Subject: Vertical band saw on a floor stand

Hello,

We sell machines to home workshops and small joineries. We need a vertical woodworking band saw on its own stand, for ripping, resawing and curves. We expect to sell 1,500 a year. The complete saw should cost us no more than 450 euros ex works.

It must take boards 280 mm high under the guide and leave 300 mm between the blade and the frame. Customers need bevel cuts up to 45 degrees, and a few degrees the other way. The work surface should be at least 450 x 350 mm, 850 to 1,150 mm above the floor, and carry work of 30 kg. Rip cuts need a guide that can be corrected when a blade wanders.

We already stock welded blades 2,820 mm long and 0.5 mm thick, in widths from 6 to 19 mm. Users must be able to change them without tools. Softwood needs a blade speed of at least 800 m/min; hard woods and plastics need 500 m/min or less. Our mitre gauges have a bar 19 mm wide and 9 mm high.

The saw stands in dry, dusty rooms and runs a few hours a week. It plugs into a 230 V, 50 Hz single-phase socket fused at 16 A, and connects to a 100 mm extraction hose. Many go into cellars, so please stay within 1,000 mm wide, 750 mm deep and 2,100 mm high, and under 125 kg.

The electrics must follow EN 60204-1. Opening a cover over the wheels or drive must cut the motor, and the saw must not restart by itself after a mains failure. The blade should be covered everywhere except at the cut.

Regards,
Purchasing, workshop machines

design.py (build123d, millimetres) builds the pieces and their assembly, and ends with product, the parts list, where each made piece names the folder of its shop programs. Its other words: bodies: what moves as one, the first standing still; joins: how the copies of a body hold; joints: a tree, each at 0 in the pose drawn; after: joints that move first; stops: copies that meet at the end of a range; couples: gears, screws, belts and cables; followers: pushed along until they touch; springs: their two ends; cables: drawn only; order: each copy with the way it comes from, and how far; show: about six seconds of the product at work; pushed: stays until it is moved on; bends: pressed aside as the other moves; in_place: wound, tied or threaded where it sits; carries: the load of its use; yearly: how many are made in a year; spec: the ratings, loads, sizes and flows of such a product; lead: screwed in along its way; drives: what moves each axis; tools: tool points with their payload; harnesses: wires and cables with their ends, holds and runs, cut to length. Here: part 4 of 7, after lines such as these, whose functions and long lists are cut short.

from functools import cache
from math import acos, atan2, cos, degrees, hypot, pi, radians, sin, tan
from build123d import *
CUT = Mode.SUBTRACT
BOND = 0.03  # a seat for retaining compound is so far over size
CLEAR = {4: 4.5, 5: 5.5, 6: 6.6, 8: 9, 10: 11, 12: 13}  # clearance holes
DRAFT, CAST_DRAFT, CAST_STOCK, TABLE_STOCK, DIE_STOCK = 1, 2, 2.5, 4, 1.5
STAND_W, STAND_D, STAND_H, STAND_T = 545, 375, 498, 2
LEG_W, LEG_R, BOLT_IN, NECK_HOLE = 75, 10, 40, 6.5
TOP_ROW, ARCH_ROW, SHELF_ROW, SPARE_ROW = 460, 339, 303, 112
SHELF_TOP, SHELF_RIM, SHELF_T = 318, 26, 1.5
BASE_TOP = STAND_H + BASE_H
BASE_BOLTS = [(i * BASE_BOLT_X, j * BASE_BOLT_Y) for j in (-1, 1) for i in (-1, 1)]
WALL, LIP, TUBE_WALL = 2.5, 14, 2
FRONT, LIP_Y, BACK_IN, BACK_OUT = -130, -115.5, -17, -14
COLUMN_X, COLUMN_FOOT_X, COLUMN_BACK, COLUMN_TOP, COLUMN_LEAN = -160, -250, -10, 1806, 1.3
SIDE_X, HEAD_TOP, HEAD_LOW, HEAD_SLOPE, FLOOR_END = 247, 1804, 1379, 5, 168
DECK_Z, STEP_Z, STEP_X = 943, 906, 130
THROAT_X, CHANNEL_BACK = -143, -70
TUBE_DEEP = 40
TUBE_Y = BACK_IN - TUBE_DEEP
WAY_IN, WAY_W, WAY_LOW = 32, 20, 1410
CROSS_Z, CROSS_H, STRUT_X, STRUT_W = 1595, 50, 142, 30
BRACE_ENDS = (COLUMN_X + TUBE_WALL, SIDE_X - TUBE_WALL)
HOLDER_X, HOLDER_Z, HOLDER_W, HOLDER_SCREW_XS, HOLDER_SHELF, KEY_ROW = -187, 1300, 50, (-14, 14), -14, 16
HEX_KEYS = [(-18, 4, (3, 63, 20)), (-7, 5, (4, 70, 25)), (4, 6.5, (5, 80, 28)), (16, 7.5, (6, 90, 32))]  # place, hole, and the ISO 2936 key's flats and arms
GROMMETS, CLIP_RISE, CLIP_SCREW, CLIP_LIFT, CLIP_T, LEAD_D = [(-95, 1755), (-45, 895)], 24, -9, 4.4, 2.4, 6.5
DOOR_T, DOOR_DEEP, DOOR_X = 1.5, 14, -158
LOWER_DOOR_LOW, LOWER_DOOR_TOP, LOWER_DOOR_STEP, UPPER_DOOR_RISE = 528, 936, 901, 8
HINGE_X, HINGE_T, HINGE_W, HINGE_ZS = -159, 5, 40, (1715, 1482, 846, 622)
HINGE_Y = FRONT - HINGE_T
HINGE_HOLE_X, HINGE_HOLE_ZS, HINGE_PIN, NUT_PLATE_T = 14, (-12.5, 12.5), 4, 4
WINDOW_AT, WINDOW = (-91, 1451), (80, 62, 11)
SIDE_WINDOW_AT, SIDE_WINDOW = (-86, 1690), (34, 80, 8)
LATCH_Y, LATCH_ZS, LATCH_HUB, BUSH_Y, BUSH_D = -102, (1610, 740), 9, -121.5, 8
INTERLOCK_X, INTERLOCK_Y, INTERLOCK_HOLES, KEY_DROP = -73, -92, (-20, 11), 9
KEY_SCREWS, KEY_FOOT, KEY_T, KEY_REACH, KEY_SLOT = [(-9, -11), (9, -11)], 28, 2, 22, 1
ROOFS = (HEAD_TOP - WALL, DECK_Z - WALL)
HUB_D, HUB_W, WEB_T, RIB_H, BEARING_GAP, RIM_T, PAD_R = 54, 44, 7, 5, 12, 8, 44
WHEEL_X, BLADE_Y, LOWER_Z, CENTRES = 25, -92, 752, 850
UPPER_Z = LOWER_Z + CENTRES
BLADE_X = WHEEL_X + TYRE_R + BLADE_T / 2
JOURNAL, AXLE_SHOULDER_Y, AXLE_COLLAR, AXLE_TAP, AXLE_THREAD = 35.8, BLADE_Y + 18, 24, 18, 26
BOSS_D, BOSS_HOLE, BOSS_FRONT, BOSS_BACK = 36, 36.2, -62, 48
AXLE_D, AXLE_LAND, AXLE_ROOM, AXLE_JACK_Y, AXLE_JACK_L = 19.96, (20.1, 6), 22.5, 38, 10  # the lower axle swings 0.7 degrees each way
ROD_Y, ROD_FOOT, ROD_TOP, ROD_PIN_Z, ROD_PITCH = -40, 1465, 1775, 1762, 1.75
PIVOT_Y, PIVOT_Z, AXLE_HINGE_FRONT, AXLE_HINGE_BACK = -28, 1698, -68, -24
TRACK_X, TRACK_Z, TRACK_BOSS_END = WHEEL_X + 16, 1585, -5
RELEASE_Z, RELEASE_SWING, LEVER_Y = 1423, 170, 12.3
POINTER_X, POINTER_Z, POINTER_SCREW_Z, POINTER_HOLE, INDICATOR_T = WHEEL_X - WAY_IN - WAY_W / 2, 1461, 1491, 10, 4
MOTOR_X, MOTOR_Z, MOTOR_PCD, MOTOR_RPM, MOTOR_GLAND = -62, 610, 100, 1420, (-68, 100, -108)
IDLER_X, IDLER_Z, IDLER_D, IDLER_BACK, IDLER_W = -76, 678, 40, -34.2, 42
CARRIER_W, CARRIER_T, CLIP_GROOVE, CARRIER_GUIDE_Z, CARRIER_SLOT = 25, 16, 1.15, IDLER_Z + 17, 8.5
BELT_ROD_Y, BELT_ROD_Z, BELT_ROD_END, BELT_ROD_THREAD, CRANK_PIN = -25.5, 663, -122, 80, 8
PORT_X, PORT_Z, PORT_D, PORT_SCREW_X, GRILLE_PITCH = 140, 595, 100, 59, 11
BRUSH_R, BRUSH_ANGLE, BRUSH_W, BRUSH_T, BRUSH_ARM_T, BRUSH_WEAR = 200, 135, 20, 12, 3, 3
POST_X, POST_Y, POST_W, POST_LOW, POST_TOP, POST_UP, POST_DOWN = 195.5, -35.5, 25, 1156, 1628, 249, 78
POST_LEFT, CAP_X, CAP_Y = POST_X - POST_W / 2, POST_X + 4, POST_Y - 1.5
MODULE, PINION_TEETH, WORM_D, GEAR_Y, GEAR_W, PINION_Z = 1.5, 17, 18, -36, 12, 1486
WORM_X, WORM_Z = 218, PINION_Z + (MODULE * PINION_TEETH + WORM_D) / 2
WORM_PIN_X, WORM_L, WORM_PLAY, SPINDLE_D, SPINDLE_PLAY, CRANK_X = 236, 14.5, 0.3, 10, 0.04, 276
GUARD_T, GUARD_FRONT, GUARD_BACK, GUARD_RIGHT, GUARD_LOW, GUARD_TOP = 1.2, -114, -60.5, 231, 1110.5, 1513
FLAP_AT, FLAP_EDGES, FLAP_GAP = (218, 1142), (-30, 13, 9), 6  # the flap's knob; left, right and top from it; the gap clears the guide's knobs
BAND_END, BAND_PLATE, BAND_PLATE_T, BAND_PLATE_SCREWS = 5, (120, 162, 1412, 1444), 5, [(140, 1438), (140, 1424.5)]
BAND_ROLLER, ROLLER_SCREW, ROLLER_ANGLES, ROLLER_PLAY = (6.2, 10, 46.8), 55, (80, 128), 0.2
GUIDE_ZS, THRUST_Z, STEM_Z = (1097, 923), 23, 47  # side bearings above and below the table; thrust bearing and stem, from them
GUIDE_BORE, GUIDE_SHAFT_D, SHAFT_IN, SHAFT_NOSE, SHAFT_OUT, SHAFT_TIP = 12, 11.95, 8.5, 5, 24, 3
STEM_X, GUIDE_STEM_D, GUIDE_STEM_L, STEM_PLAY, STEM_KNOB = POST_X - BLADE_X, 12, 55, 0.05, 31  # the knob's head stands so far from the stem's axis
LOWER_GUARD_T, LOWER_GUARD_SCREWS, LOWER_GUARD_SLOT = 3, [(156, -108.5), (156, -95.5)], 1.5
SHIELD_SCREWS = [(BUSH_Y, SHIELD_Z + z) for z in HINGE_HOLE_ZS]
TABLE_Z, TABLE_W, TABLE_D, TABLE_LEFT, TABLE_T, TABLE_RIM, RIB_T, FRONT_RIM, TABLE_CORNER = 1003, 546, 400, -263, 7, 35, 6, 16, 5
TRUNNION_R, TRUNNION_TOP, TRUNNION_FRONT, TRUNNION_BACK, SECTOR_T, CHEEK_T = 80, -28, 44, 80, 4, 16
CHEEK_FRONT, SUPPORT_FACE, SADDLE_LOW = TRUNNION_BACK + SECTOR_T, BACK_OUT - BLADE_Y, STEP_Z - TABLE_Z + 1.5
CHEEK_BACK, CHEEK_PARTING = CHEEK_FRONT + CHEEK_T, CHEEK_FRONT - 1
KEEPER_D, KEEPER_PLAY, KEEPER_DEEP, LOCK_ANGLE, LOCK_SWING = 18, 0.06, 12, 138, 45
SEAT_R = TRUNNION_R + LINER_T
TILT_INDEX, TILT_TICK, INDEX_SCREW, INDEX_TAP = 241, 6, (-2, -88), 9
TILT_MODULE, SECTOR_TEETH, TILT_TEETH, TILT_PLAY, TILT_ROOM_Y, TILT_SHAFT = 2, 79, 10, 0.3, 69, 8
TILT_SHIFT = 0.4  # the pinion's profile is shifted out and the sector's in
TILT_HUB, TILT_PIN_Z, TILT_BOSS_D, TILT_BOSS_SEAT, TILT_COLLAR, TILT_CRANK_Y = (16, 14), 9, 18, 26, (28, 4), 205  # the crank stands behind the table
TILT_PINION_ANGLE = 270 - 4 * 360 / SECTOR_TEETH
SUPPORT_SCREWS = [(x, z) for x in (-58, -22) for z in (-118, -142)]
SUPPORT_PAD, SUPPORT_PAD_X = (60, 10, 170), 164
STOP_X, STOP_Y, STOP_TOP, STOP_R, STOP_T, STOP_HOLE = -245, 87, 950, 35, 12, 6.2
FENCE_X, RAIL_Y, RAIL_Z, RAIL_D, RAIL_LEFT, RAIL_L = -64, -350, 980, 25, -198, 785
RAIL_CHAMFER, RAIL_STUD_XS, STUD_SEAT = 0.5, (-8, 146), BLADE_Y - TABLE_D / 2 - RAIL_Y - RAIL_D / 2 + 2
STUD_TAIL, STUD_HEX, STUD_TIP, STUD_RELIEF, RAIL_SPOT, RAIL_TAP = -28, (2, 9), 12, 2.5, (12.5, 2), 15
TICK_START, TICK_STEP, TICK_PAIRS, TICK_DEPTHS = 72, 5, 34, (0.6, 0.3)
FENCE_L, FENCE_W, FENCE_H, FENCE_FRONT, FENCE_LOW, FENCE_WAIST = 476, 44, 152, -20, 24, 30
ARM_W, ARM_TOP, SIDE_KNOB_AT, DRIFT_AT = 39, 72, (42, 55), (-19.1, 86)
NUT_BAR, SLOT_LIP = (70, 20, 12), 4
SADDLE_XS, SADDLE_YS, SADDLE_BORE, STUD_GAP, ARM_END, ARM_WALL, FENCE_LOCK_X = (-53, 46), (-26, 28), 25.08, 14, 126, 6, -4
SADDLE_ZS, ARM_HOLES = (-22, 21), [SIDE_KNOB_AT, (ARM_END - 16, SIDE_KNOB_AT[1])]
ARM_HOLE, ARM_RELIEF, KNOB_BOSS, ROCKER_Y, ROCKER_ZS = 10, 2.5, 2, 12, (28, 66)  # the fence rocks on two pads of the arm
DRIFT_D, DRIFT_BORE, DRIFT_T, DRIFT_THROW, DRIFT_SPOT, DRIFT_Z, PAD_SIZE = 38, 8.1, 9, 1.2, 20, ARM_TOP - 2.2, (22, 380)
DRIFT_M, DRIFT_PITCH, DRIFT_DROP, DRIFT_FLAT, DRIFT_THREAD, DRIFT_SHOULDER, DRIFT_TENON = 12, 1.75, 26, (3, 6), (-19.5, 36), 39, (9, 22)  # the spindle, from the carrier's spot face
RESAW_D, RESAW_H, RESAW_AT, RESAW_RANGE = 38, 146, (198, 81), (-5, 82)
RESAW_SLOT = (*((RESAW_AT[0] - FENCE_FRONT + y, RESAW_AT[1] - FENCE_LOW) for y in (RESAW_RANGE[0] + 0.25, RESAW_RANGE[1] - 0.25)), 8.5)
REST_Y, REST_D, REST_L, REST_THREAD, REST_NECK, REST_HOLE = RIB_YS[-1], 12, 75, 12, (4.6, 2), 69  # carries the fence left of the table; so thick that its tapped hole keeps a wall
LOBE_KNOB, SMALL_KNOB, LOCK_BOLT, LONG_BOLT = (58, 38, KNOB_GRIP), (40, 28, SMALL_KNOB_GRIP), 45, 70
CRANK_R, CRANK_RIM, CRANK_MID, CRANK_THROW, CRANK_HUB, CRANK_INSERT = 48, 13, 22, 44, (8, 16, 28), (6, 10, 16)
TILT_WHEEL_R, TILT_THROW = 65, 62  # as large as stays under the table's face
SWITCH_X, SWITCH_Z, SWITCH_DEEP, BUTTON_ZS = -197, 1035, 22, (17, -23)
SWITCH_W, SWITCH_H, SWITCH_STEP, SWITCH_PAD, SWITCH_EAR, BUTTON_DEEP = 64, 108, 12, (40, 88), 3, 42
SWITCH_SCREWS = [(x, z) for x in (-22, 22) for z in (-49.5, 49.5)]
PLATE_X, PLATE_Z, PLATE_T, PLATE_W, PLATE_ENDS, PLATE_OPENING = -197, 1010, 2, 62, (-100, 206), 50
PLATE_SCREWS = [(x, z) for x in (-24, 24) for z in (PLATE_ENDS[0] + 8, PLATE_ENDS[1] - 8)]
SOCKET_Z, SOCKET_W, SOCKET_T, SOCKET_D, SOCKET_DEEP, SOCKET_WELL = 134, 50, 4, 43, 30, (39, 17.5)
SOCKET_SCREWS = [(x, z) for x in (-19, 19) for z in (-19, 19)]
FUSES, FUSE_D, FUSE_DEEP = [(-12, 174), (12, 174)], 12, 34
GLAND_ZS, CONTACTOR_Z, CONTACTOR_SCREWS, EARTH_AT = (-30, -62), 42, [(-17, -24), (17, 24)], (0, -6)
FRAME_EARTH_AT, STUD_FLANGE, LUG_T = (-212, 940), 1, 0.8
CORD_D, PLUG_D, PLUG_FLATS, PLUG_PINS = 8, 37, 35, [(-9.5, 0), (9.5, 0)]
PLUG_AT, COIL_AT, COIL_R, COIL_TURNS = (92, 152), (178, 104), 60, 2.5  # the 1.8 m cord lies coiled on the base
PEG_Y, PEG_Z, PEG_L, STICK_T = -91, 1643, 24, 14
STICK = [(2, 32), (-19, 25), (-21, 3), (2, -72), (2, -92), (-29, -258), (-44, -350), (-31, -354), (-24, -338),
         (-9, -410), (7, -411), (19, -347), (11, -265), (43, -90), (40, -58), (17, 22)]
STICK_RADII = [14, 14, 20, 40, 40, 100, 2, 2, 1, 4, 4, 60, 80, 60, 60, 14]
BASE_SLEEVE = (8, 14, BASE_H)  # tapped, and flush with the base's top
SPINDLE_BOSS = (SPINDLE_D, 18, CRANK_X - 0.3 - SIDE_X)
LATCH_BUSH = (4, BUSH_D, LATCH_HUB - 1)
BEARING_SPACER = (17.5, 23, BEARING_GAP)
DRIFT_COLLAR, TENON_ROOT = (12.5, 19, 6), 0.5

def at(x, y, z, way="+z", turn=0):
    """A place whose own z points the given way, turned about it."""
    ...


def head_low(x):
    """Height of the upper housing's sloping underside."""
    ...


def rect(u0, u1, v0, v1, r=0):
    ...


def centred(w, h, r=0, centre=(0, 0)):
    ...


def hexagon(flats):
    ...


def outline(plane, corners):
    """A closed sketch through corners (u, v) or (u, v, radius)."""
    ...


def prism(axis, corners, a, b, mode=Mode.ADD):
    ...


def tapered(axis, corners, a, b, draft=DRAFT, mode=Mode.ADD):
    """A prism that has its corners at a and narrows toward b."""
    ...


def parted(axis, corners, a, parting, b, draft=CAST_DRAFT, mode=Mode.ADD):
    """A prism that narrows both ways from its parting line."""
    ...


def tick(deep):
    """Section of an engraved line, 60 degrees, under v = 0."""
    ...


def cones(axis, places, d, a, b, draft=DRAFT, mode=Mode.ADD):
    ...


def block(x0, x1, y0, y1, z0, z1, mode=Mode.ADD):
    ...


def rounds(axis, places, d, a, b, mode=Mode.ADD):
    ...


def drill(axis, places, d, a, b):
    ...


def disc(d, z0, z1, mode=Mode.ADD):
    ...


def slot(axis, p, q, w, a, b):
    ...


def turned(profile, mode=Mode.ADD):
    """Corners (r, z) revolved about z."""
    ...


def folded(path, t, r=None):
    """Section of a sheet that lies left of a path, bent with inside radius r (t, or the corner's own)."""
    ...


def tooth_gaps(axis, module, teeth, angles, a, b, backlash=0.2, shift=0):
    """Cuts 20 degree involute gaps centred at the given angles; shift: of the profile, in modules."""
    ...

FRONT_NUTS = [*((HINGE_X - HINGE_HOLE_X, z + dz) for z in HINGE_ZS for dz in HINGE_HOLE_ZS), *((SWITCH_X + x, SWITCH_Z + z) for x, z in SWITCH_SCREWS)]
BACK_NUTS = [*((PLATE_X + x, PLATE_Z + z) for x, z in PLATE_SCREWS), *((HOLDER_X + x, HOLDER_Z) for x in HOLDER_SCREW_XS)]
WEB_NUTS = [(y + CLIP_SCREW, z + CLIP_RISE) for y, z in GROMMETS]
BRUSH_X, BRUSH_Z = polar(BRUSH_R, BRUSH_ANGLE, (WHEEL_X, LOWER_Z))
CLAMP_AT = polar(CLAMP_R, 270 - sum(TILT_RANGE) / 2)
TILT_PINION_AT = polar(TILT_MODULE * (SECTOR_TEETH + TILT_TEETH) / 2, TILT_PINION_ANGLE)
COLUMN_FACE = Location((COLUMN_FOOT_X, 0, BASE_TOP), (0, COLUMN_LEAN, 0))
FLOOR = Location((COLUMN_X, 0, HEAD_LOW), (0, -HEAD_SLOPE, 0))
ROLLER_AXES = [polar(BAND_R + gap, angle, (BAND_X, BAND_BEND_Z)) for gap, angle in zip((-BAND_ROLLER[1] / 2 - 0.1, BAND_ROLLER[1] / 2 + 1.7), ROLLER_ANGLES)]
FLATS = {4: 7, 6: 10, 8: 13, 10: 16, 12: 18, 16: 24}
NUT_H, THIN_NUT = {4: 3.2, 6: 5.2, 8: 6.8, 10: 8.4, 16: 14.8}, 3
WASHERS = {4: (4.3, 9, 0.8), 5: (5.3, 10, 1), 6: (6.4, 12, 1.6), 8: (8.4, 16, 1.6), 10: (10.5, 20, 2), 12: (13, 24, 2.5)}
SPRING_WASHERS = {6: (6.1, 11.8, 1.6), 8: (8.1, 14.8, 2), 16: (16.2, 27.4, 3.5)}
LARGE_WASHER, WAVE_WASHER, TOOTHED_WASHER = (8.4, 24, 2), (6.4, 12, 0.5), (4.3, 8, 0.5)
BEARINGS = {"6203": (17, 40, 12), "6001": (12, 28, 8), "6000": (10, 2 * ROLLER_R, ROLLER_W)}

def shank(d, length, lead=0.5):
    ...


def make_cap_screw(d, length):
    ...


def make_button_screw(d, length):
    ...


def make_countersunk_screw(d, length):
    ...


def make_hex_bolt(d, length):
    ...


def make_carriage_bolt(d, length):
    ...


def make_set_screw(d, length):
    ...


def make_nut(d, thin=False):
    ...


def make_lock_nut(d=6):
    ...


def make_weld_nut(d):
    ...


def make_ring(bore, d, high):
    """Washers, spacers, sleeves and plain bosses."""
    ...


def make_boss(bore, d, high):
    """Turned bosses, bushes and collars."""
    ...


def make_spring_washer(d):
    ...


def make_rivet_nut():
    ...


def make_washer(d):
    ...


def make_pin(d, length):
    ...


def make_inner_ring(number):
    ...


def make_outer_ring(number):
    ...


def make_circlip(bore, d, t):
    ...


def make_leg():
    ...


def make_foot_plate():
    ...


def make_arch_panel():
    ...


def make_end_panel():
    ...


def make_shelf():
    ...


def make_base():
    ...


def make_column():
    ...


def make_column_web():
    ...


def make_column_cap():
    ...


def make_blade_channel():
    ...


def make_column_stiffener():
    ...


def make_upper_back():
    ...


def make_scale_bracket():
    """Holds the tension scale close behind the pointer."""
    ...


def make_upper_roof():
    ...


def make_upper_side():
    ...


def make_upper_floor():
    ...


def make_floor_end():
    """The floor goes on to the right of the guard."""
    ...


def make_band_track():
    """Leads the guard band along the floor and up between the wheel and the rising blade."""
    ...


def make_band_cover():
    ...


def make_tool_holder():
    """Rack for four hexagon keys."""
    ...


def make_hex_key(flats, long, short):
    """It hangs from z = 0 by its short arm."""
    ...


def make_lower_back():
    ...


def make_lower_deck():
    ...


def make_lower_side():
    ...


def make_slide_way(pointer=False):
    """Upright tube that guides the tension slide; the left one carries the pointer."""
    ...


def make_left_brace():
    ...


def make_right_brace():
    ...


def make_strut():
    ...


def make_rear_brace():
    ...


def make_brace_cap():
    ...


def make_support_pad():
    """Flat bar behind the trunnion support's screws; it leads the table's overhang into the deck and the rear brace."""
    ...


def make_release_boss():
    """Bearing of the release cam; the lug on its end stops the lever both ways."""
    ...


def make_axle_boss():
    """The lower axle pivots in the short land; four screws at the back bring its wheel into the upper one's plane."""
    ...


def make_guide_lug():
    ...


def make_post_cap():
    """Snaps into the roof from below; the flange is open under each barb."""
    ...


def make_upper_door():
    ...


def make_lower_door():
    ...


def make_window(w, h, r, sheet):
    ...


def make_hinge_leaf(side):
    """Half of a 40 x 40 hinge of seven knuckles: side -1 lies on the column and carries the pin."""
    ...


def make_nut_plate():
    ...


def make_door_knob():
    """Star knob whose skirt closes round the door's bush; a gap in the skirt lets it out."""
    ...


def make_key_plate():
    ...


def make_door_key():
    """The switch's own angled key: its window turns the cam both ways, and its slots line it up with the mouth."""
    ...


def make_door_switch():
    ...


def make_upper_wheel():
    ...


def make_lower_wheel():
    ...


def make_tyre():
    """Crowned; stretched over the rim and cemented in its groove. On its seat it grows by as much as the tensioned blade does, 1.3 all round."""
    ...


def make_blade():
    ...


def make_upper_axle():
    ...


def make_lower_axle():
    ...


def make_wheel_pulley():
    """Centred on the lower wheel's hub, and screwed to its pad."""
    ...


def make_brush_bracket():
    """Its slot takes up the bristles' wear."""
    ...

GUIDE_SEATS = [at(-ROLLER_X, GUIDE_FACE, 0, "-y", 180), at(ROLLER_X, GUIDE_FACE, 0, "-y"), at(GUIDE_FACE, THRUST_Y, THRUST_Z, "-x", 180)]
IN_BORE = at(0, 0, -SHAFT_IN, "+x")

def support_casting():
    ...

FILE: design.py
def make_trunnion_support():
    front = TRUNNION_FRONT - CAST_STOCK
    with BuildPart() as p:
        add(support_casting())
        block(-100, 100, TRUNNION_FRONT, CHEEK_BACK, -200, 0, Mode.INTERSECT)
        block(-100, 100, front, SUPPORT_FACE, -200, SADDLE_LOW, CUT)
        drill("y", [(0, 0)], 2 * SEAT_R, front, CHEEK_FRONT)
        drill("y", [TILT_PINION_AT], TILT_BOSS_SEAT + BOND, TILT_ROOM_Y, CHEEK_BACK)  # the pinion goes in from behind, which leaves the seat's loaded front whole
        drill("y", [CLAMP_AT], KEEPER_D + BOND, CHEEK_FRONT, CHEEK_BACK)
        drill("y", SUPPORT_SCREWS, 8, SUPPORT_FACE, CHEEK_BACK)
        drill("y", [INDEX_SCREW], 4, front, TRUNNION_FRONT + INDEX_TAP)
    return p.part


def tilt_pinion_blank():
    tip, bore, (hub, long) = TILT_MODULE * (TILT_TEETH / 2 + 1 + TILT_SHIFT), TILT_SHAFT / 2, TILT_HUB
    with BuildPart(mode=Mode.PRIVATE) as p:
        turned([(bore, 0.1), (tip, 0.1), (tip, SECTOR_T - 0.2), (hub / 2, SECTOR_T - 0.2), (hub / 2, long - 0.5), (hub / 2 - 0.5, long), (bore, long)])
    return p.part


def make_tilt_pinion():
    with BuildPart() as p:
        add(tilt_pinion_blank())
        tooth_gaps("z", TILT_MODULE, TILT_TEETH, [360 * (k + 0.5) / TILT_TEETH for k in range(TILT_TEETH)], 0.1, SECTOR_T, TILT_PLAY, TILT_SHIFT)
        drill("y", [(0, TILT_PIN_Z)], 3, -10, 10)
    return p.part


def tilt_pins():
    """Where the pinion's and the crank's pins cross the spindle, forward from the cheek's face."""
    return TILT_PIN_Z, CHEEK_FRONT - TILT_CRANK_Y - CRANK_PIN


def make_tilt_spindle():
    with BuildPart() as p:
        disc(TILT_SHAFT, tilt_pins()[1] - 12, TILT_HUB[1])
        chamfer(p.edges().filter_by(GeomType.CIRCLE), 0.8)
        drill("y", [(0, z) for z in tilt_pins()], 3, -5, 5)
    return p.part


def make_tilt_boss():
    """Bonded into the cheek up to its collar; it carries the spindle past the lock lever."""
    bore, seat, r, long = TILT_SHAFT / 2 + 0.1, TILT_BOSS_SEAT / 2, TILT_BOSS_D / 2, TILT_CRANK_Y - CHEEK_FRONT - 0.2
    collar, neck = TILT_COLLAR[0] / 2, CHEEK_T + TILT_COLLAR[1]
    with BuildPart() as p:
        turned([(bore, 0.3), (seat - 0.5, 0.3), (seat, 1.3), (seat, CHEEK_T), (collar, CHEEK_T), (collar, neck), (r, neck, 1),
                (r, long - 0.5), (r - 0.5, long), (bore, long)])
    return p.part


def make_stop_block():
    with BuildPart() as p:
        prism("z", rect(-8, 8, -10, STOP_R + 5, 3), 0, STOP_T)
        disc(2 * STOP_R, 0, STOP_T, Mode.INTERSECT)
        disc(STOP_HOLE, 0, STOP_T, CUT)
    return p.part

# ---------------------------------------------------------------- Fence

def make_rail():
    r, (spot, sunk), studs = RAIL_D / 2, RAIL_SPOT, [(0, x - RAIL_LEFT) for x in RAIL_STUD_XS]
    with BuildPart() as p:
        disc(RAIL_D, 0, RAIL_L)
        chamfer(p.edges().filter_by(GeomType.CIRCLE), RAIL_CHAMFER)
        drill("x", studs, 8, r - sunk - RAIL_TAP, r)
        drill("x", studs, spot, r - sunk, r)
        with BuildSketch(Plane((0, r, TICK_START), x_dir=(0, 0, 1), z_dir=(-1, 0, 0))):
            for k, deep in enumerate(TICK_DEPTHS):
                with Locations(*(((2 * n + k) * TICK_STEP, 0) for n in range(TICK_PAIRS))):
                    Polygon(*tick(deep), align=None)
        extrude(amount=r, both=True, mode=CUT)
    return p.part


@cache
def make_rail_stud():
    """Turned from hexagon bar; its shoulders, drawn against table and rail, take the bending off its threads."""
    tip, (low, high) = STUD_SEAT + STUD_TIP, STUD_HEX
    with BuildPart() as p:
        turned([*shank(10, -STUD_TAIL, 1), (5, low - STUD_RELIEF), (3.9, low - STUD_RELIEF), (3.9, low), (6, low), (6, STUD_SEAT), (3.1, STUD_SEAT),
                (3.1, STUD_SEAT + STUD_RELIEF), (4, STUD_SEAT + STUD_RELIEF), (4, tip - 0.8), (3.2, tip), (0, tip)])
        prism("z", hexagon(FLATS[10]), low, high)
    return p.part


def fence_carrier_casting():
    """Parted at the floor of the arm's hollow, which is open below the drift cam."""
    (front, back), under, floor, top, roof = SADDLE_YS, 27, ARM_WALL - ARM_W, SADDLE_ZS[1], ARM_TOP - 10
    (knob_y, knob_z), sill, end = SIDE_KNOB_AT, under + ARM_WALL, ARM_END - ARM_WALL
    with BuildPart(mode=Mode.PRIVATE) as arm:
        parted("x", [(front, SADDLE_ZS[0], 4), (back, SADDLE_ZS[0], 4), (back, 8, 10), (back + 12, under, 8), (ARM_END, under, 7), (ARM_END, ARM_TOP, 7),
                     (front, ARM_TOP, 50)], -ARM_W, floor, -ARM_RELIEF, 1.1)
        fillet(arm.edges().group_by(Axis.X)[0], 3.5)
        fillet(arm.edges().group_by(Axis.X)[-1], 1.5)
    with BuildPart(mode=Mode.PRIVATE) as hollow:
        tapered("x", [(front + 12, sill, 4), (knob_y + 6, sill, 4), (knob_y + 6, under - 10, 4), (end, under - 10, 4), (end, roof - 5, 4), (knob_y + 10, roof - 5, 3),
                      (knob_y + 10, knob_z - 10, 8), (knob_y - 10, knob_z - 10, 8), (knob_y - 10, roof, 4), (front + 12, roof, 24)], -ARM_RELIEF, floor, 1.5)
        fillet(hollow.edges().group_by(Axis.X)[0], 2)
    with BuildPart(mode=Mode.PRIVATE) as p:
        parted("x", rect(front, back, *SADDLE_ZS, 4), SADDLE_XS[0], floor, SADDLE_XS[1], 1.1)
        fillet(p.edges().group_by(Axis.X)[0] + p.edges().group_by(Axis.X)[-1], 2)
        add(arm.part)
        for x, way, r in ((-ARM_W, -1, 8), (-ARM_RELIEF, 1, 2.5)):
            cove = [(x - way, top - 2), (x + way * (r + 1), top - 2), (x + way * (r + 1), top - 0.7), (x, top - 0.7, r), (x, top + r), (x - way, top + r)]
            prism("y", cove, front + 4.7, back - 4.7)
        add(hollow.part, mode=CUT)
        cones("x", [SIDE_KNOB_AT], 26, -ARM_W, -ARM_W - KNOB_BOSS, 30)
        cones("x", [(ROCKER_Y, z) for z in ROCKER_ZS], 6, -ARM_RELIEF - 2, CAST_STOCK, 5)
        for window in ([(3, 37, 3), (27, 37, 3), (27, 59, 6), (3, 59, 14)], rect(62, 102, 34, 54, 4)):
            tapered("x", window, -ARM_W, floor, 3, CUT)
    return p.part


def make_fence_carrier():
    with BuildPart() as p:
        add(fence_carrier_casting())
        block(0, SADDLE_XS[1], -ARM_END, 2 * ARM_END, FENCE_LOW - 2, 2 * ARM_TOP, CUT)
        drill("x", ARM_HOLES, ARM_HOLE, -ARM_W - KNOB_BOSS, 0)
        drill("x", [(0, 0)], SADDLE_BORE, *SADDLE_XS)
        block(*SADDLE_XS, 0, ARM_END, -STUD_GAP / 2, STUD_GAP / 2, CUT)
        drill("y", [(FENCE_LOCK_X, 0)], 8, SADDLE_YS[0], 0)
        drill("z", [DRIFT_AT], DRIFT_SPOT, DRIFT_Z, ARM_TOP)
        drill("z", [DRIFT_AT], DRIFT_M, DRIFT_Z + DRIFT_THREAD[0], ARM_TOP)
    return p.part


def fence_section():
    w, h, t, foot, waist = FENCE_W, FENCE_H, 3.2, 45, FENCE_WAIST
    (_, wide, deep), slot_z = NUT_BAR, SIDE_KNOB_AT[1] - FENCE_LOW
    with BuildSketch(Plane.XZ) as sketch:
        add(outline(Plane.XY, [(0, 0, 0.5), (w, 0, 0.5), (w, h, 0.5), (w - 11, h, 0.5), (w - 11, h - 3.5, 0.5), (w - 3.5, h - 3.5, 1), (w - 3.5, 125, 10),
                               (waist, 81, 10), (waist, foot, 1), (0, foot, 0.5)]))
        for void in ([(waist + t, foot + 1, 0.5), (w - t, foot + 1, 0.5), (w - t, 112, 0.6), (waist + t, 80, 5)],
                     rect(20.5, w - t, 20, foot - t, 0.5), rect(29, w - t, t, 16, 0.5),
                     rect(SLOT_LIP, SLOT_LIP + deep + 0.6, slot_z - wide / 2 - 0.3, slot_z + wide / 2 + 0.3, 0.5),
                     rect(-1, 5, slot_z - 5, slot_z + 5), rect(4, 25, t, 16, 0.5), rect(9, 19, -1, 5)):
            add(outline(Plane.XY, void), mode=CUT)
    return sketch.sketch


def make_fence():
    with BuildPart() as p:
        extrude(fence_section(), FENCE_L, dir=(0, 1, 0))
        slot("x", *RESAW_SLOT, FENCE_WAIST - 1, FENCE_W)
    return p.part


def make_fence_nut_bar():
    long, wide, deep = NUT_BAR
    with BuildPart() as p:
        prism("x", centred(wide, deep, 0.8, (0, deep / 2)), -long / 2, long / 2)
        disc(8, 0, deep, CUT)
    return p.part


def drift_spindle_blank():
    low, high, (tenon, long), r, journal = DRIFT_THREAD[0], DRIFT_SHOULDER, DRIFT_TENON, DRIFT_M / 2, DRIFT_BORE - 0.1
    with BuildPart(mode=Mode.PRIVATE) as p:
        turned([*shank(journal, DRIFT_DROP + DRIFT_T / 2 + 1), (journal / 2, low), (r - 1.2, low), (r, low + 1.2), (r, high),
                (tenon / 2, high, TENON_ROOT), (tenon / 2, high + long), (0, high + long)])
    return p.part


def make_drift_spindle():
    """Knurled for its knob; the cam's set screw bears on a flat."""
    flat, wide = DRIFT_FLAT
    with BuildPart() as p:
        add(drift_spindle_blank())
        prism("x", centred(DRIFT_M, wide, 0, (0, -DRIFT_DROP)), flat, DRIFT_M, CUT)
    return p.part


def make_drift_cam():
    with BuildPart() as p:
        rounds("z", [(0, DRIFT_THROW)], DRIFT_D, 0, DRIFT_T)
        chamfer(p.edges().filter_by(GeomType.CIRCLE), 0.5)
        disc(DRIFT_BORE, 0, DRIFT_T, CUT)
        drill("x", [(0, DRIFT_T / 2)], 5, 0, DRIFT_D)
    return p.part


def make_fence_rest():
    """Screwed into the table's left edge, level with its face; the cross hole takes a tommy bar."""
    r, (neck, wide) = REST_D / 2, REST_NECK
    with BuildPart() as p:
        turned([*shank(6, REST_THREAD, 0.7), (3, -wide), (neck / 2, -wide), (neck / 2, 0), (r, 0), (r, REST_L - 1), (r - 1, REST_L), (0, REST_L)])
        drill("x", [(0, REST_HOLE)], 4, -r, r)
    return p.part


def make_fence_pad():
    """A strip on which the fence glides over the table and the rest."""
    with BuildPart() as p:
        prism("z", centred(*PAD_SIZE), 0, RAIL_Z + FENCE_LOW - TABLE_Z)
    return p.part


def make_resaw_bar():
    with BuildPart() as p:
        disc(RESAW_D, 0, RESAW_H)
        chamfer(p.edges().filter_by(GeomType.CIRCLE), 1)
        drill("x", [(0, RESAW_AT[1] - FENCE_LOW)], 8, -RESAW_D / 2, 0)
    return p.part


# ---------------------------------------------------------------- Switch, cable plate and push stick

def make_switch_box():
    """A low box with a rib across it and its corners sunk for the screws, and a raised pad for the buttons."""
    (x, y), (pad_w, pad_h), t = SWITCH_SCREWS[-1], SWITCH_PAD, 2.5
    with BuildPart() as p:
        tapered("z", centred(SWITCH_W, SWITCH_H, 5), 0, SWITCH_STEP, 2)
        fillet(p.edges().group_by(Axis.Z)[-1], 4)
        tapered("z", centred(SWITCH_W - 2, 9, 1, (0, BUTTON_ZS[0])), SWITCH_STEP - 4, SWITCH_STEP + 0.8, 3)
        tapered("z", centred(pad_w, pad_h, 4), SWITCH_STEP, SWITCH_DEEP, 3)
        fillet(p.edges().group_by(Axis.Z)[-1], 2)
        for u, v in SWITCH_SCREWS:
            tapered("z", centred(20, 20, 4.6, (u * (1 + 5.4 / x), v * (1 + 5.4 / y))), SWITCH_STEP, SWITCH_EAR, 2, CUT)
        for w, h, high in ((SWITCH_W, 2 * y - 9, SWITCH_STEP), (2 * x - 9, SWITCH_H, SWITCH_STEP), (pad_w + 0.4, pad_h + 0.4, SWITCH_DEEP)):
            tapered("z", centred(w - 2 * t, h - 2 * t, 2), 0, high - t, 2, CUT)
        drill("z", [(0, z) for z in BUTTON_ZS], 22.5, 0, SWITCH_DEEP)  # 22 mm control devices
        drill("z", SWITCH_SCREWS, CLEAR[4], 0, SWITCH_EAR)
    return p.part


@cache
def make_button_body(stroke):
    with BuildPart() as p:
        turned([(0, -BUTTON_DEEP), (10, -BUTTON_DEEP), (10, -16), (11, -16), (11, 0), (15, 0), (14.5, 6, 1.5), (12, 6), (12, 1), (8, 1), (8, -6 - stroke), (0, -6 - stroke)])
    return p.part


def make_start_cap():
    with BuildPart() as p:
        turned([(0, -6), (7.95, -6), (7.95, 4), (11.8, 4), (11.8, 7, 1), (0, 7)])
    return p.part


def make_stop_cap():
    with BuildPart() as p:
        turned([(0, -6), (7.95, -6), (7.95, 11), (20, 11), (20, 17, 3), (7, 20, 2), (5, 19), (0, 19)])
    return p.part


def make_cable_plate():
    with BuildPart() as p:
        prism("z", rect(-PLATE_W / 2, PLATE_W / 2, *PLATE_ENDS, 4), 0, PLATE_T)
        drill("z", [(0, SOCKET_Z)], SOCKET_D + 0.5, 0, PLATE_T)
        drill("z", [(x, SOCKET_Z + z) for x, z in SOCKET_SCREWS], CLEAR[4], 0, PLATE_T)
        drill("z", [*PLATE_SCREWS, EARTH_AT, *((x, CONTACTOR_Z + z) for x, z in CONTACTOR_SCREWS)], CLEAR[4], 0, PLATE_T)
        drill("z", [(0, z) for z in GLAND_ZS], 16.3, 0, PLATE_T)
        drill("z", FUSES, FUSE_D + 0.5, 0, PLATE_T)
    return p.part


def make_fuse_holder():
    """Its collar stands on z = 0; the slotted cap takes the fuse out."""
    with BuildPart() as p:
        turned([(0, -FUSE_DEEP), (5, -FUSE_DEEP), (5, -11), (FUSE_D / 2, -11), (FUSE_D / 2, 0), (8, 0), (8, 3), (6, 3), (6, 7, 1), (0, 7)])
        block(-6, 6, -0.6, 0.6, 5.5, 7, CUT)
    return p.part


def make_fuse_nut():
    with BuildPart() as p:
        prism("z", hexagon(15), 0, 3)
        disc(FUSE_D, 0, 3, CUT)
    return p.part


def make_lamp_socket():
    """CEE 7/3 flange socket; its flange stands on z = 0."""
    well, floor = SOCKET_WELL[0], SOCKET_T - SOCKET_WELL[1]
    with BuildPart() as p:
        prism("z", centred(SOCKET_W, SOCKET_W, 4), 0, SOCKET_T)
        disc(SOCKET_D, -SOCKET_DEEP, 0)
        disc(well, floor, SOCKET_T, CUT)
        drill("z", PLUG_PINS, 5.5, floor - 12, floor)
        drill("z", SOCKET_SCREWS, CLEAR[4], 0, SOCKET_T)
    return p.part


def make_socket_cover():
    """Rubber bung with a grip across its hollow."""
    r = SOCKET_WELL[0] / 2 + 0.15
    with BuildPart() as p:
        turned([(0, -8), (r - 1, -8), (r, -6), (r, 0), (r + 2.5, 0), (r + 2.5, 2, 1), (r - 2, 2, 1), (r - 2.5, -6, 1), (0, -6)])
        block(2 - r, r - 2, -1.5, 1.5, -6, 1)
    return p.part


def make_contactor():
    with BuildPart() as p:
        prism("z", centred(45, 58, 2), 0, 42)
        prism("z", centred(45, 26, 2), 42, 52)
        drill("z", CONTACTOR_SCREWS, 4, 0, 10)
    return p.part


@cache
def make_gland():
    with BuildPart() as p:
        prism("z", hexagon(19), 0, 3.5)
        turned([(0, -8), (8, -8), (8, 0), (7.6, 0), (7.6, 5.5), (10.6, 5.5), (10.6, 19), (7.6, 25), (0, 25)])
        disc(9, -8, 25, CUT)
    return p.part


@cache
def make_gland_nut():
    with BuildPart() as p:
        prism("z", hexagon(20), 0, 4)
        disc(16, 0, 4, CUT)
    return p.part


@cache
def make_grommet():
    """Its membrane closes on the lead and keeps the sawdust out of the column."""
    with BuildPart() as p:
        turned([(7.5, -2, 1), (13, -2, 1), (13, 0), (10, 0), (10, WALL), (11, WALL), (10, WALL + 2), (7.5, WALL + 2, 1),
                (7.5, WALL), (LEAD_D / 2, WALL), (LEAD_D / 2, WALL - 1.5), (7.5, WALL - 1.5)])
    return p.part


@cache
def make_cable_clip():
    with BuildPart() as p:
        prism("z", [(CLIP_SCREW - 5, -5, 2), (0, -5), (0, 5), (CLIP_SCREW - 5, 5, 2)], 0, CLIP_T)
        rounds("y", [(0, CLIP_LIFT)], 2 * CLIP_LIFT, -5, 5)
        drill("y", [(0, CLIP_LIFT)], LEAD_D, -5, 5)
        drill("z", [(CLIP_SCREW, 0)], CLEAR[4], 0, CLIP_T)
    return p.part


def make_mains_plug():
    """CEE 7/7 plug, from the end of its bend relief."""
    r, face = PLUG_D / 2, 72
    with BuildPart() as p:
        turned([(0, 0), (5, 0), (7, 26), (r, 36, 5), (r, face, 1.5), (0, face)])
        block(-r, r, -PLUG_FLATS / 2, PLUG_FLATS / 2, 0, face, Mode.INTERSECT)
        drill("y", [(i * (r + 7), 42) for i in (-1, 1)], 24, -r, r)  # finger hollows
        for i in (-1, 1):
            block(-2.5, 2.5, i * (r - 2.5), i * r, face - 16, face, CUT)  # earth contacts
        rounds("z", PLUG_PINS, 4.8, face, face + 19)
        fillet(p.edges().group_by(Axis.Z)[-1], 2)
    return p.part


def make_push_stick():
    """An I section, parted in the middle of its web."""
    middle, rim = STICK_T / 2, 3

    def section(z, inset):
        corners = folded([STICK[-1], *STICK, STICK[0]], inset)[len(STICK) + 3:-1][::-1]
        return outline(Plane.XY.offset(z), [(u, v, max(r - inset, 1)) for (u, v, _), r in zip(corners, STICK_RADII)])

    with BuildPart() as p:
        loft([section(middle, 0), section(STICK_T, 0.25)])
        loft([section(STICK_T, rim), section(middle + 1.5, rim + 0.2)], mode=CUT)
        cones("z", [(40.7 - 0.1 * (v + 62), v) for v in range(-62, -84, -4)], 2.4, STICK_T, middle, 2, CUT)  # thumb ridges
        mirror(about=Plane.XY.offset(middle))
        drill("z", [(0, -2)], 12, 0, STICK_T)
        for v in (-108, -156, -204):
            slot("z", (0.18 * v + 39, v), (0.18 * (v - 18) + 39, v - 18), 9, 0, STICK_T)
        for u, v in ((-18, -298), (-6, -322), (-1, -358)):
            slot("z", (u, v), (u, v - 8), 13, 0, STICK_T)
    return p.part


# ---------------------------------------------------------------- Places

def on_stand(inset, rows, end_rows):
    """Places on the stand's four faces, looking outward."""
    x, y = STAND_W / 2, STAND_D / 2
    return ([at(i * (x - BOLT_IN), j * (y - inset), z, way) for j, way in ((-1, "-y"), (1, "+y")) for i in (-1, 1) for z in rows]
            + [at(i * (x - inset), j * (y - BOLT_IN), z, way) for i, way in ((-1, "-x"), (1, "+x")) for j in (-1, 1) for z in end_rows])


def up(z):
    return Pos(0, 0, z)


OVER = Rot(180, 0, 0)
CORNERS = [at(i * STAND_W / 2, j * STAND_D / 2, 0, turn=90 * k) for k, (i, j) in enumerate(((-1, -1), (1, -1), (1, 1), (-1, 1)))]
HOLDER = at(HOLDER_X, COLUMN_BACK, HOLDER_Z, "+y")
KEYS = [Pos(HOLDER_X + x, COLUMN_BACK + KEY_ROW, HOLDER_Z - HOLDER_SHELF) for x, _, _ in HEX_KEYS]
HINGES = [Pos(HINGE_X, HINGE_Y, z) for z in HINGE_ZS]
LATCHES = [at(SIDE_X, LATCH_Y, z, "+x") for z in LATCH_ZS]
DOOR_KEYS = [Pos(INTERLOCK_X, FRONT + DOOR_T + NUT_PLATE_T, z - KEY_DROP) for z in ROOFS]
WHEELS = [at(WHEEL_X, BLADE_Y, z, "-y") for z in (UPPER_Z, LOWER_Z)]
WHEEL_BEARINGS = [w * up(z) for w in WHEELS for z in (BEARING_GAP / 2, BLADE_Y - AXLE_SHOULDER_Y)]
HUBS = [w * up(AXLE_SHOULDER_Y - BLADE_Y) for w in WHEELS]
AXLE_JACKS = ("+x", "+z", "-x", "-z")
MOTOR = at(MOTOR_X, BACK_OUT, MOTOR_Z, "-y")
IDLER = at(IDLER_X, IDLER_BACK, IDLER_Z, "-y")
IDLER_BEARINGS = [IDLER * up(z) for z in (IDLER_W - BEARINGS["6001"][2], 0)]
CARRIER_GUIDE = at(IDLER_X, IDLER_BACK + 1 + CARRIER_T, CARRIER_GUIDE_Z, "+y")
BRUSH = at(BRUSH_X, BLADE_Y, BRUSH_Z, "-y", BRUSH_ANGLE)
PORT = at(PORT_X, BACK_OUT, PORT_Z, "+y")
ROD = Pos(WHEEL_X, ROD_Y, 0)
LEVER = at(WHEEL_X, LEVER_Y, RELEASE_Z, "-x")
POINTER = at(POINTER_X, TUBE_Y, POINTER_Z, "-y")
POST = Pos(POST_X, POST_Y, POST_LOW)
BAND_AXLES = [at(x, TUBE_Y - BAND_PLATE_T, z, "-y") for x, z in ROLLER_AXES]
ROLLER_HEAD = up(THIN_NUT + BAND_ROLLER[2] + 2 * ROLLER_PLAY)
FLAP_SEAT = at(FLAP_AT[0], GUARD_FRONT, FLAP_AT[1], "-y")
GUIDES = [Pos(BLADE_X, BLADE_Y, z) * Rot(0, turn, 0) for z, turn in zip(GUIDE_ZS, (0, 180))]
ROLLERS = [g * seat for g in GUIDES for seat in GUIDE_SEATS]
SPRING_SEATS = [r * IN_BORE * up(-SHAFT_NOSE) * OVER for r in ROLLERS]
SHIELD_SEATS = [at(SIDE_X, y, z, "+x") for y, z in SHIELD_SCREWS]
TABLE = Pos(BLADE_X, BLADE_Y, TABLE_Z)
SUPPORT_SEATS = [TABLE * at(x, BACK_IN - SUPPORT_PAD[1] - BLADE_Y, z, "-y") for x, z in SUPPORT_SCREWS]
CLAMP = TABLE * at(CLAMP_AT[0], CHEEK_BACK, CLAMP_AT[1], "+y")
TILT_PINION = TABLE * at(TILT_PINION_AT[0], TRUNNION_BACK + SECTOR_T, TILT_PINION_AT[1], "-y", TILT_PINION_ANGLE + 3 * 360 / TILT_TEETH)
CRANKS = [at(CRANK_X, GEAR_Y, WORM_Z, "+x"), at(SIDE_X + 0.1, BELT_ROD_Y, BELT_ROD_Z, "+x"), TILT_PINION * OVER * up(TILT_CRANK_Y - CHEEK_FRONT)]
HANDLES = [c * Pos(throw, 0, CRANK_MID) for c, throw in zip(CRANKS, (CRANK_THROW, CRANK_THROW, TILT_THROW))]
STOP = at(BLADE_X + STOP_X, BACK_OUT + STOP_T, STOP_TOP - STOP_R, "-y")
STUDS = [at(x, BLADE_Y - TABLE_D / 2, RAIL_Z, "-y") for x in RAIL_STUD_XS]
FENCE = Pos(FENCE_X, RAIL_Y, RAIL_Z)
DRIFT = FENCE * Pos(*DRIFT_AT, DRIFT_Z)
SIDE_KNOB = FENCE * at(-ARM_W - KNOB_BOSS, *SIDE_KNOB_AT, "-x")
RESAW = FENCE * at(FENCE_WAIST, *RESAW_AT, "-x", 105)
LOCK_TIPS = [FENCE * at(FENCE_LOCK_X, -RAIL_D / 2, 0, "-y", 40), at(POST_X, POST_Y + POST_W / 2, PINION_Z, "+y")]
TRACK_TIP = at(TRACK_X, AXLE_HINGE_BACK, TRACK_Z, "+y")
KNOB_HEADS = [*(tip * up(LOCK_BOLT) for tip in LOCK_TIPS), TRACK_TIP * up(LONG_BOLT)]
SWITCH = at(SWITCH_X, FRONT, SWITCH_Z, "-y")
BUTTONS = [SWITCH * Pos(0, z, SWITCH_DEEP) for z in BUTTON_ZS]
PLATE = at(PLATE_X, COLUMN_BACK + PLATE_T, PLATE_Z, "-y")
SOCKET = PLATE * Pos(0, SOCKET_Z) * OVER
EARTHS = [PLATE * Pos(*EARTH_AT, PLATE_T), at(FRAME_EARTH_AT[0], FRONT + WALL + STUD_FLANGE, FRAME_EARTH_AT[1], "+y")]
BONDS = EARTHS[0] * up(NUT_H[4] + LUG_T)  # the cord's earth lies under a nut of its own
CLIPS = [at(COLUMN_X, y, z + CLIP_RISE, "+x") for y, z in GROMMETS]
PLUG = at(*PLUG_AT, BASE_TOP + PLUG_FLATS / 2, "-x")
PEG = COLUMN_FACE * at(0, PEG_Y, PEG_Z - BASE_TOP, "-x")

if __name__ == "__main__":
    assembly = Compound(children=[
        *[c * make_leg() for c in CORNERS],  # Leg
        *[c * Pos(STAND_T, STAND_T, 0) * make_foot_plate() for c in CORNERS],  # Foot plate
        *[Rot(0, 0, a) * Pos(0, STAND_T - STAND_D / 2, STAND_H) * make_arch_panel() for a in (0, 180)],  # Arch panel
        *[Rot(0, 0, a) * Pos(0, STAND_T - STAND_W / 2, STAND_H) * make_end_panel() for a in (-90, 90)],  # End panel
        up(SHELF_TOP) * make_shelf(),  # Shelf
        *[s * make_carriage_bolt(6, 12) for s in on_stand(0, (TOP_ROW, ARCH_ROW, SHELF_ROW), (TOP_ROW, SHELF_ROW))],  # Stand bolt
        *[s * OVER * make_lock_nut() for s in on_stand(2 * STAND_T, (TOP_ROW, ARCH_ROW), (TOP_ROW,))],  # Stand nut
        *[s * OVER * make_lock_nut() for s in on_stand(STAND_T + SHELF_T, (SHELF_ROW,), (SHELF_ROW,))],  # Stand nut

        up(BASE_TOP) * make_base(),  # Base
        *[Pos(x, y, STAND_H) * make_boss(*BASE_SLEEVE) for x, y in BASE_BOLTS],  # Base sleeve
        *[at(x, y, STAND_H - STAND_T, "-z") * make_washer(8) for x, y in BASE_BOLTS],  # Base washer
        *[at(x, y, STAND_H - STAND_T - WASHERS[8][2], "-z") * make_spring_washer(8) for x, y in BASE_BOLTS],  # Base lock washer
        *[at(x, y, STAND_H - STAND_T - WASHERS[8][2] - SPRING_WASHERS[8][2], "-z") * make_hex_bolt(8, 25) for x, y in BASE_BOLTS],  # Base screw
        Location() * make_column(),  # Column
        Location() * make_column_web(),  # Column web
        Location() * make_column_cap(),  # Column cap
        Location() * make_blade_channel(),  # Blade channel
        Location() * make_column_stiffener(),  # Column stiffener
        Location() * make_upper_back(),  # Upper back
        Location() * make_upper_roof(),  # Upper roof
        Location() * make_upper_side(),  # Upper side
        FLOOR * make_upper_floor(),  # Upper floor
        up(head_low(SIDE_X)) * make_floor_end(),  # Floor end
        FLOOR * make_band_track(),  # Band track
        FLOOR * make_band_cover(),  # Band cover
        Location() * make_scale_bracket(),  # Scale bracket
        Location() * make_lower_back(),  # Lower back
        Location() * make_lower_deck(),  # Lower deck
        Location() * make_lower_side(),  # Lower side
        Pos(POINTER_X, TUBE_Y + TUBE_DEEP / 2, WAY_LOW) * make_slide_way(True),  # Left way
        Pos(2 * WHEEL_X - POINTER_X, TUBE_Y + TUBE_DEEP / 2, WAY_LOW) * make_slide_way(),  # Right way
        at(THROAT_X, TUBE_Y + TUBE_DEEP / 2, CROSS_Z, "+x") * make_left_brace(),  # Left brace
        at(WHEEL_X + WAY_IN + WAY_W, TUBE_Y + TUBE_DEEP / 2, CROSS_Z, "+x") * make_right_brace(),  # Right brace
        Pos(STRUT_X, TUBE_Y + TUBE_DEEP / 2, WAY_LOW) * make_strut(),  # Strut
        at(BRACE_ENDS[0], BACK_OUT + TUBE_DEEP / 2, LOWER_Z, "+x") * make_rear_brace(),  # Rear brace
        *[at(x, BACK_OUT + TUBE_DEEP / 2, LOWER_Z, way) * make_brace_cap() for x, way in zip(BRACE_ENDS, ("-x", "+x"))],  # Brace cap
        Location() * make_support_pad(),  # Support pad
        BRUSH * make_brush_bracket(),  # Brush bracket
        at(WHEEL_X, BOSS_FRONT, LOWER_Z, "+y") * make_axle_boss(),  # Axle boss
        at(WHEEL_X, BACK_OUT, RELEASE_Z, "+y") * make_release_boss(),  # Release boss
        at(SIDE_X, GEAR_Y, WORM_Z, "+x") * make_boss(*SPINDLE_BOSS),  # Spindle boss

        at(POST_X, BACK_OUT, PINION_Z, "+y") * make_weld_nut(8),  # Post lock nut
        *[at(x, FRONT + WALL, z, "+y") * make_weld_nut(4) for x, z in FRONT_NUTS],  # Column nut
        *[at(x, COLUMN_BACK - WALL, z, "-y") * make_weld_nut(4) for x, z in BACK_NUTS],  # Column nut
        *[at(COLUMN_X - WALL, y, z, "-x") * make_weld_nut(4) for y, z in WEB_NUTS],  # Web nut
        *[at(x, y, STEP_Z - WALL, "-z") * make_weld_nut(5) for x, y in LOWER_GUARD_SCREWS],  # Deck nut
        at(BLADE_X - STEM_X, BACK_IN, GUIDE_ZS[1] - STEM_Z, "-y") * make_guide_lug(),  # Guide lug
        Pos(CAP_X, CAP_Y, ROOFS[0]) * make_post_cap(),  # Post cap
        *[at(x, TUBE_Y, z, "-y") * make_rivet_nut() for x, z in ((POINTER_X, POINTER_SCREW_Z), *BAND_PLATE_SCREWS)],  # Rivet nut
        HOLDER * make_tool_holder(),  # Tool holder
        *[HOLDER * Pos(x, 0, DOOR_T) * make_button_screw(4, 8) for x in HOLDER_SCREW_XS],  # Holder screw
        KEYS[0] * make_hex_key(*HEX_KEYS[0][2]),  # Jack screw key
        KEYS[1] * make_hex_key(*HEX_KEYS[1][2]),  # Guard screw key
        KEYS[2] * make_hex_key(*HEX_KEYS[2][2]),  # Bracket screw key
        KEYS[3] * make_hex_key(*HEX_KEYS[3][2]),  # Hub screw key

        at(HINGE_X, FRONT, HEAD_LOW, "-y") * make_upper_door(),  # Upper door
        at(HINGE_X, FRONT, LOWER_DOOR_LOW, "-y") * make_lower_door(),  # Lower door
        at(WINDOW_AT[0], FRONT, WINDOW_AT[1], "-y") * make_window(*WINDOW, DOOR_T),  # Door window
        at(SIDE_X, *SIDE_WINDOW_AT, "+x") * make_window(*SIDE_WINDOW, WALL),  # Side window
        *[h * make_hinge_leaf(-1) for h in HINGES],  # Hinge frame leaf
        *[h * make_hinge_leaf(1) for h in HINGES],  # Hinge door leaf
        *[h * up(-HINGE_W / 2) * make_pin(HINGE_PIN, HINGE_W) for h in HINGES],  # Hinge pin
        *[h * at(i * HINGE_HOLE_X, 0, z, "-y") * make_countersunk_screw(4, 12) for i in (1, -1) for h in HINGES for z in HINGE_HOLE_ZS],  # Hinge screw
        *[h * at(HINGE_HOLE_X, HINGE_T + DOOR_T, 0, "+y") * make_nut_plate() for h in HINGES],  # Nut plate
        *[k * at(0, 0, KEY_SCREWS[0][1], "-y") * make_key_plate() for k in DOOR_KEYS],  # Key plate
        *[k * make_door_key() for k in DOOR_KEYS],  # Door key
        *[k * at(x, KEY_T, z, "+y") * make_washer(4) for k in DOOR_KEYS for x, z in KEY_SCREWS],  # Key washer
        *[k * at(x, KEY_T + WASHERS[4][2], z, "+y") * make_button_screw(4, 6) for k in DOOR_KEYS for x, z in KEY_SCREWS],  # Key screw
        *[Pos(INTERLOCK_X, INTERLOCK_Y, z) * make_door_switch() for z in ROOFS],  # Door switch
        *[Pos(INTERLOCK_X + x, INTERLOCK_Y, z + WALL) * make_washer(4) for z in ROOFS for x in INTERLOCK_HOLES],  # Door switch washer
        *[Pos(INTERLOCK_X + x, INTERLOCK_Y, z + WALL + WASHERS[4][2]) * make_button_screw(4, 16) for z in ROOFS for x in INTERLOCK_HOLES],  # Door switch screw
        *[k * make_door_knob() for k in LATCHES],  # Door knob
        *[k * up(-WALL) * OVER * make_carriage_bolt(6, 20) for k in LATCHES],  # Latch bolt
        *[k * up(LATCH_HUB + 0.05) * make_ring(*WAVE_WASHER) for k in LATCHES],  # Latch wave washer
        *[k * up(LATCH_HUB + 0.6) * make_lock_nut() for k in LATCHES],  # Latch nut
        *[at(SIDE_X, BUSH_Y, z, "+x") * make_boss(*LATCH_BUSH) for z in LATCH_ZS],  # Latch bush
        *[at(SIDE_X - DOOR_T, BUSH_Y, z, "-x") * make_button_screw(4, 8) for z in LATCH_ZS],  # Bush screw

        WHEELS[0] * make_upper_wheel(),  # Upper wheel
        WHEELS[1] * make_lower_wheel(),  # Lower wheel
        *[w * make_tyre() for w in WHEELS],  # Tyre
        *[b * make_inner_ring("6203") for b in WHEEL_BEARINGS],  # Wheel bearing inner
        *[b * make_outer_ring("6203") for b in WHEEL_BEARINGS],  # Wheel bearing outer
        *[w * up(-BEARING_GAP / 2) * make_boss(*BEARING_SPACER) for w in WHEELS],  # Bearing spacer
        *[w * side * up(AXLE_SHOULDER_Y - BLADE_Y) * make_circlip(34, 42.4, 1.75) for w in WHEELS for side in (Location(), OVER)],  # Wheel circlip
        *[h * make_ring(*LARGE_WASHER) for h in HUBS],  # Hub washer
        *[h * up(LARGE_WASHER[2]) * make_spring_washer(8) for h in HUBS],  # Hub lock washer
        *[h * up(LARGE_WASHER[2] + SPRING_WASHERS[8][2]) * make_cap_screw(8, 16) for h in HUBS],  # Hub screw
        WHEEL_BEARINGS[1] * make_upper_axle(),  # Upper axle
        WHEEL_BEARINGS[3] * make_lower_axle(),  # Lower axle
        *[at(WHEEL_X, AXLE_JACK_Y, LOWER_Z, way) * up(AXLE_D / 2 + AXLE_JACK_L) * make_set_screw(8, AXLE_JACK_L) for way in AXLE_JACKS],  # Axle screw
        at(WHEEL_X, BOSS_BACK, LOWER_Z, "+y") * make_spring_washer(16),  # Axle washer
        at(WHEEL_X, BOSS_BACK + SPRING_WASHERS[16][2], LOWER_Z, "+y") * make_nut(16),  # Axle nut
        WHEELS[1] * make_blade(),  # Blade

        WHEELS[1] * make_wheel_pulley(),  # Wheel pulley
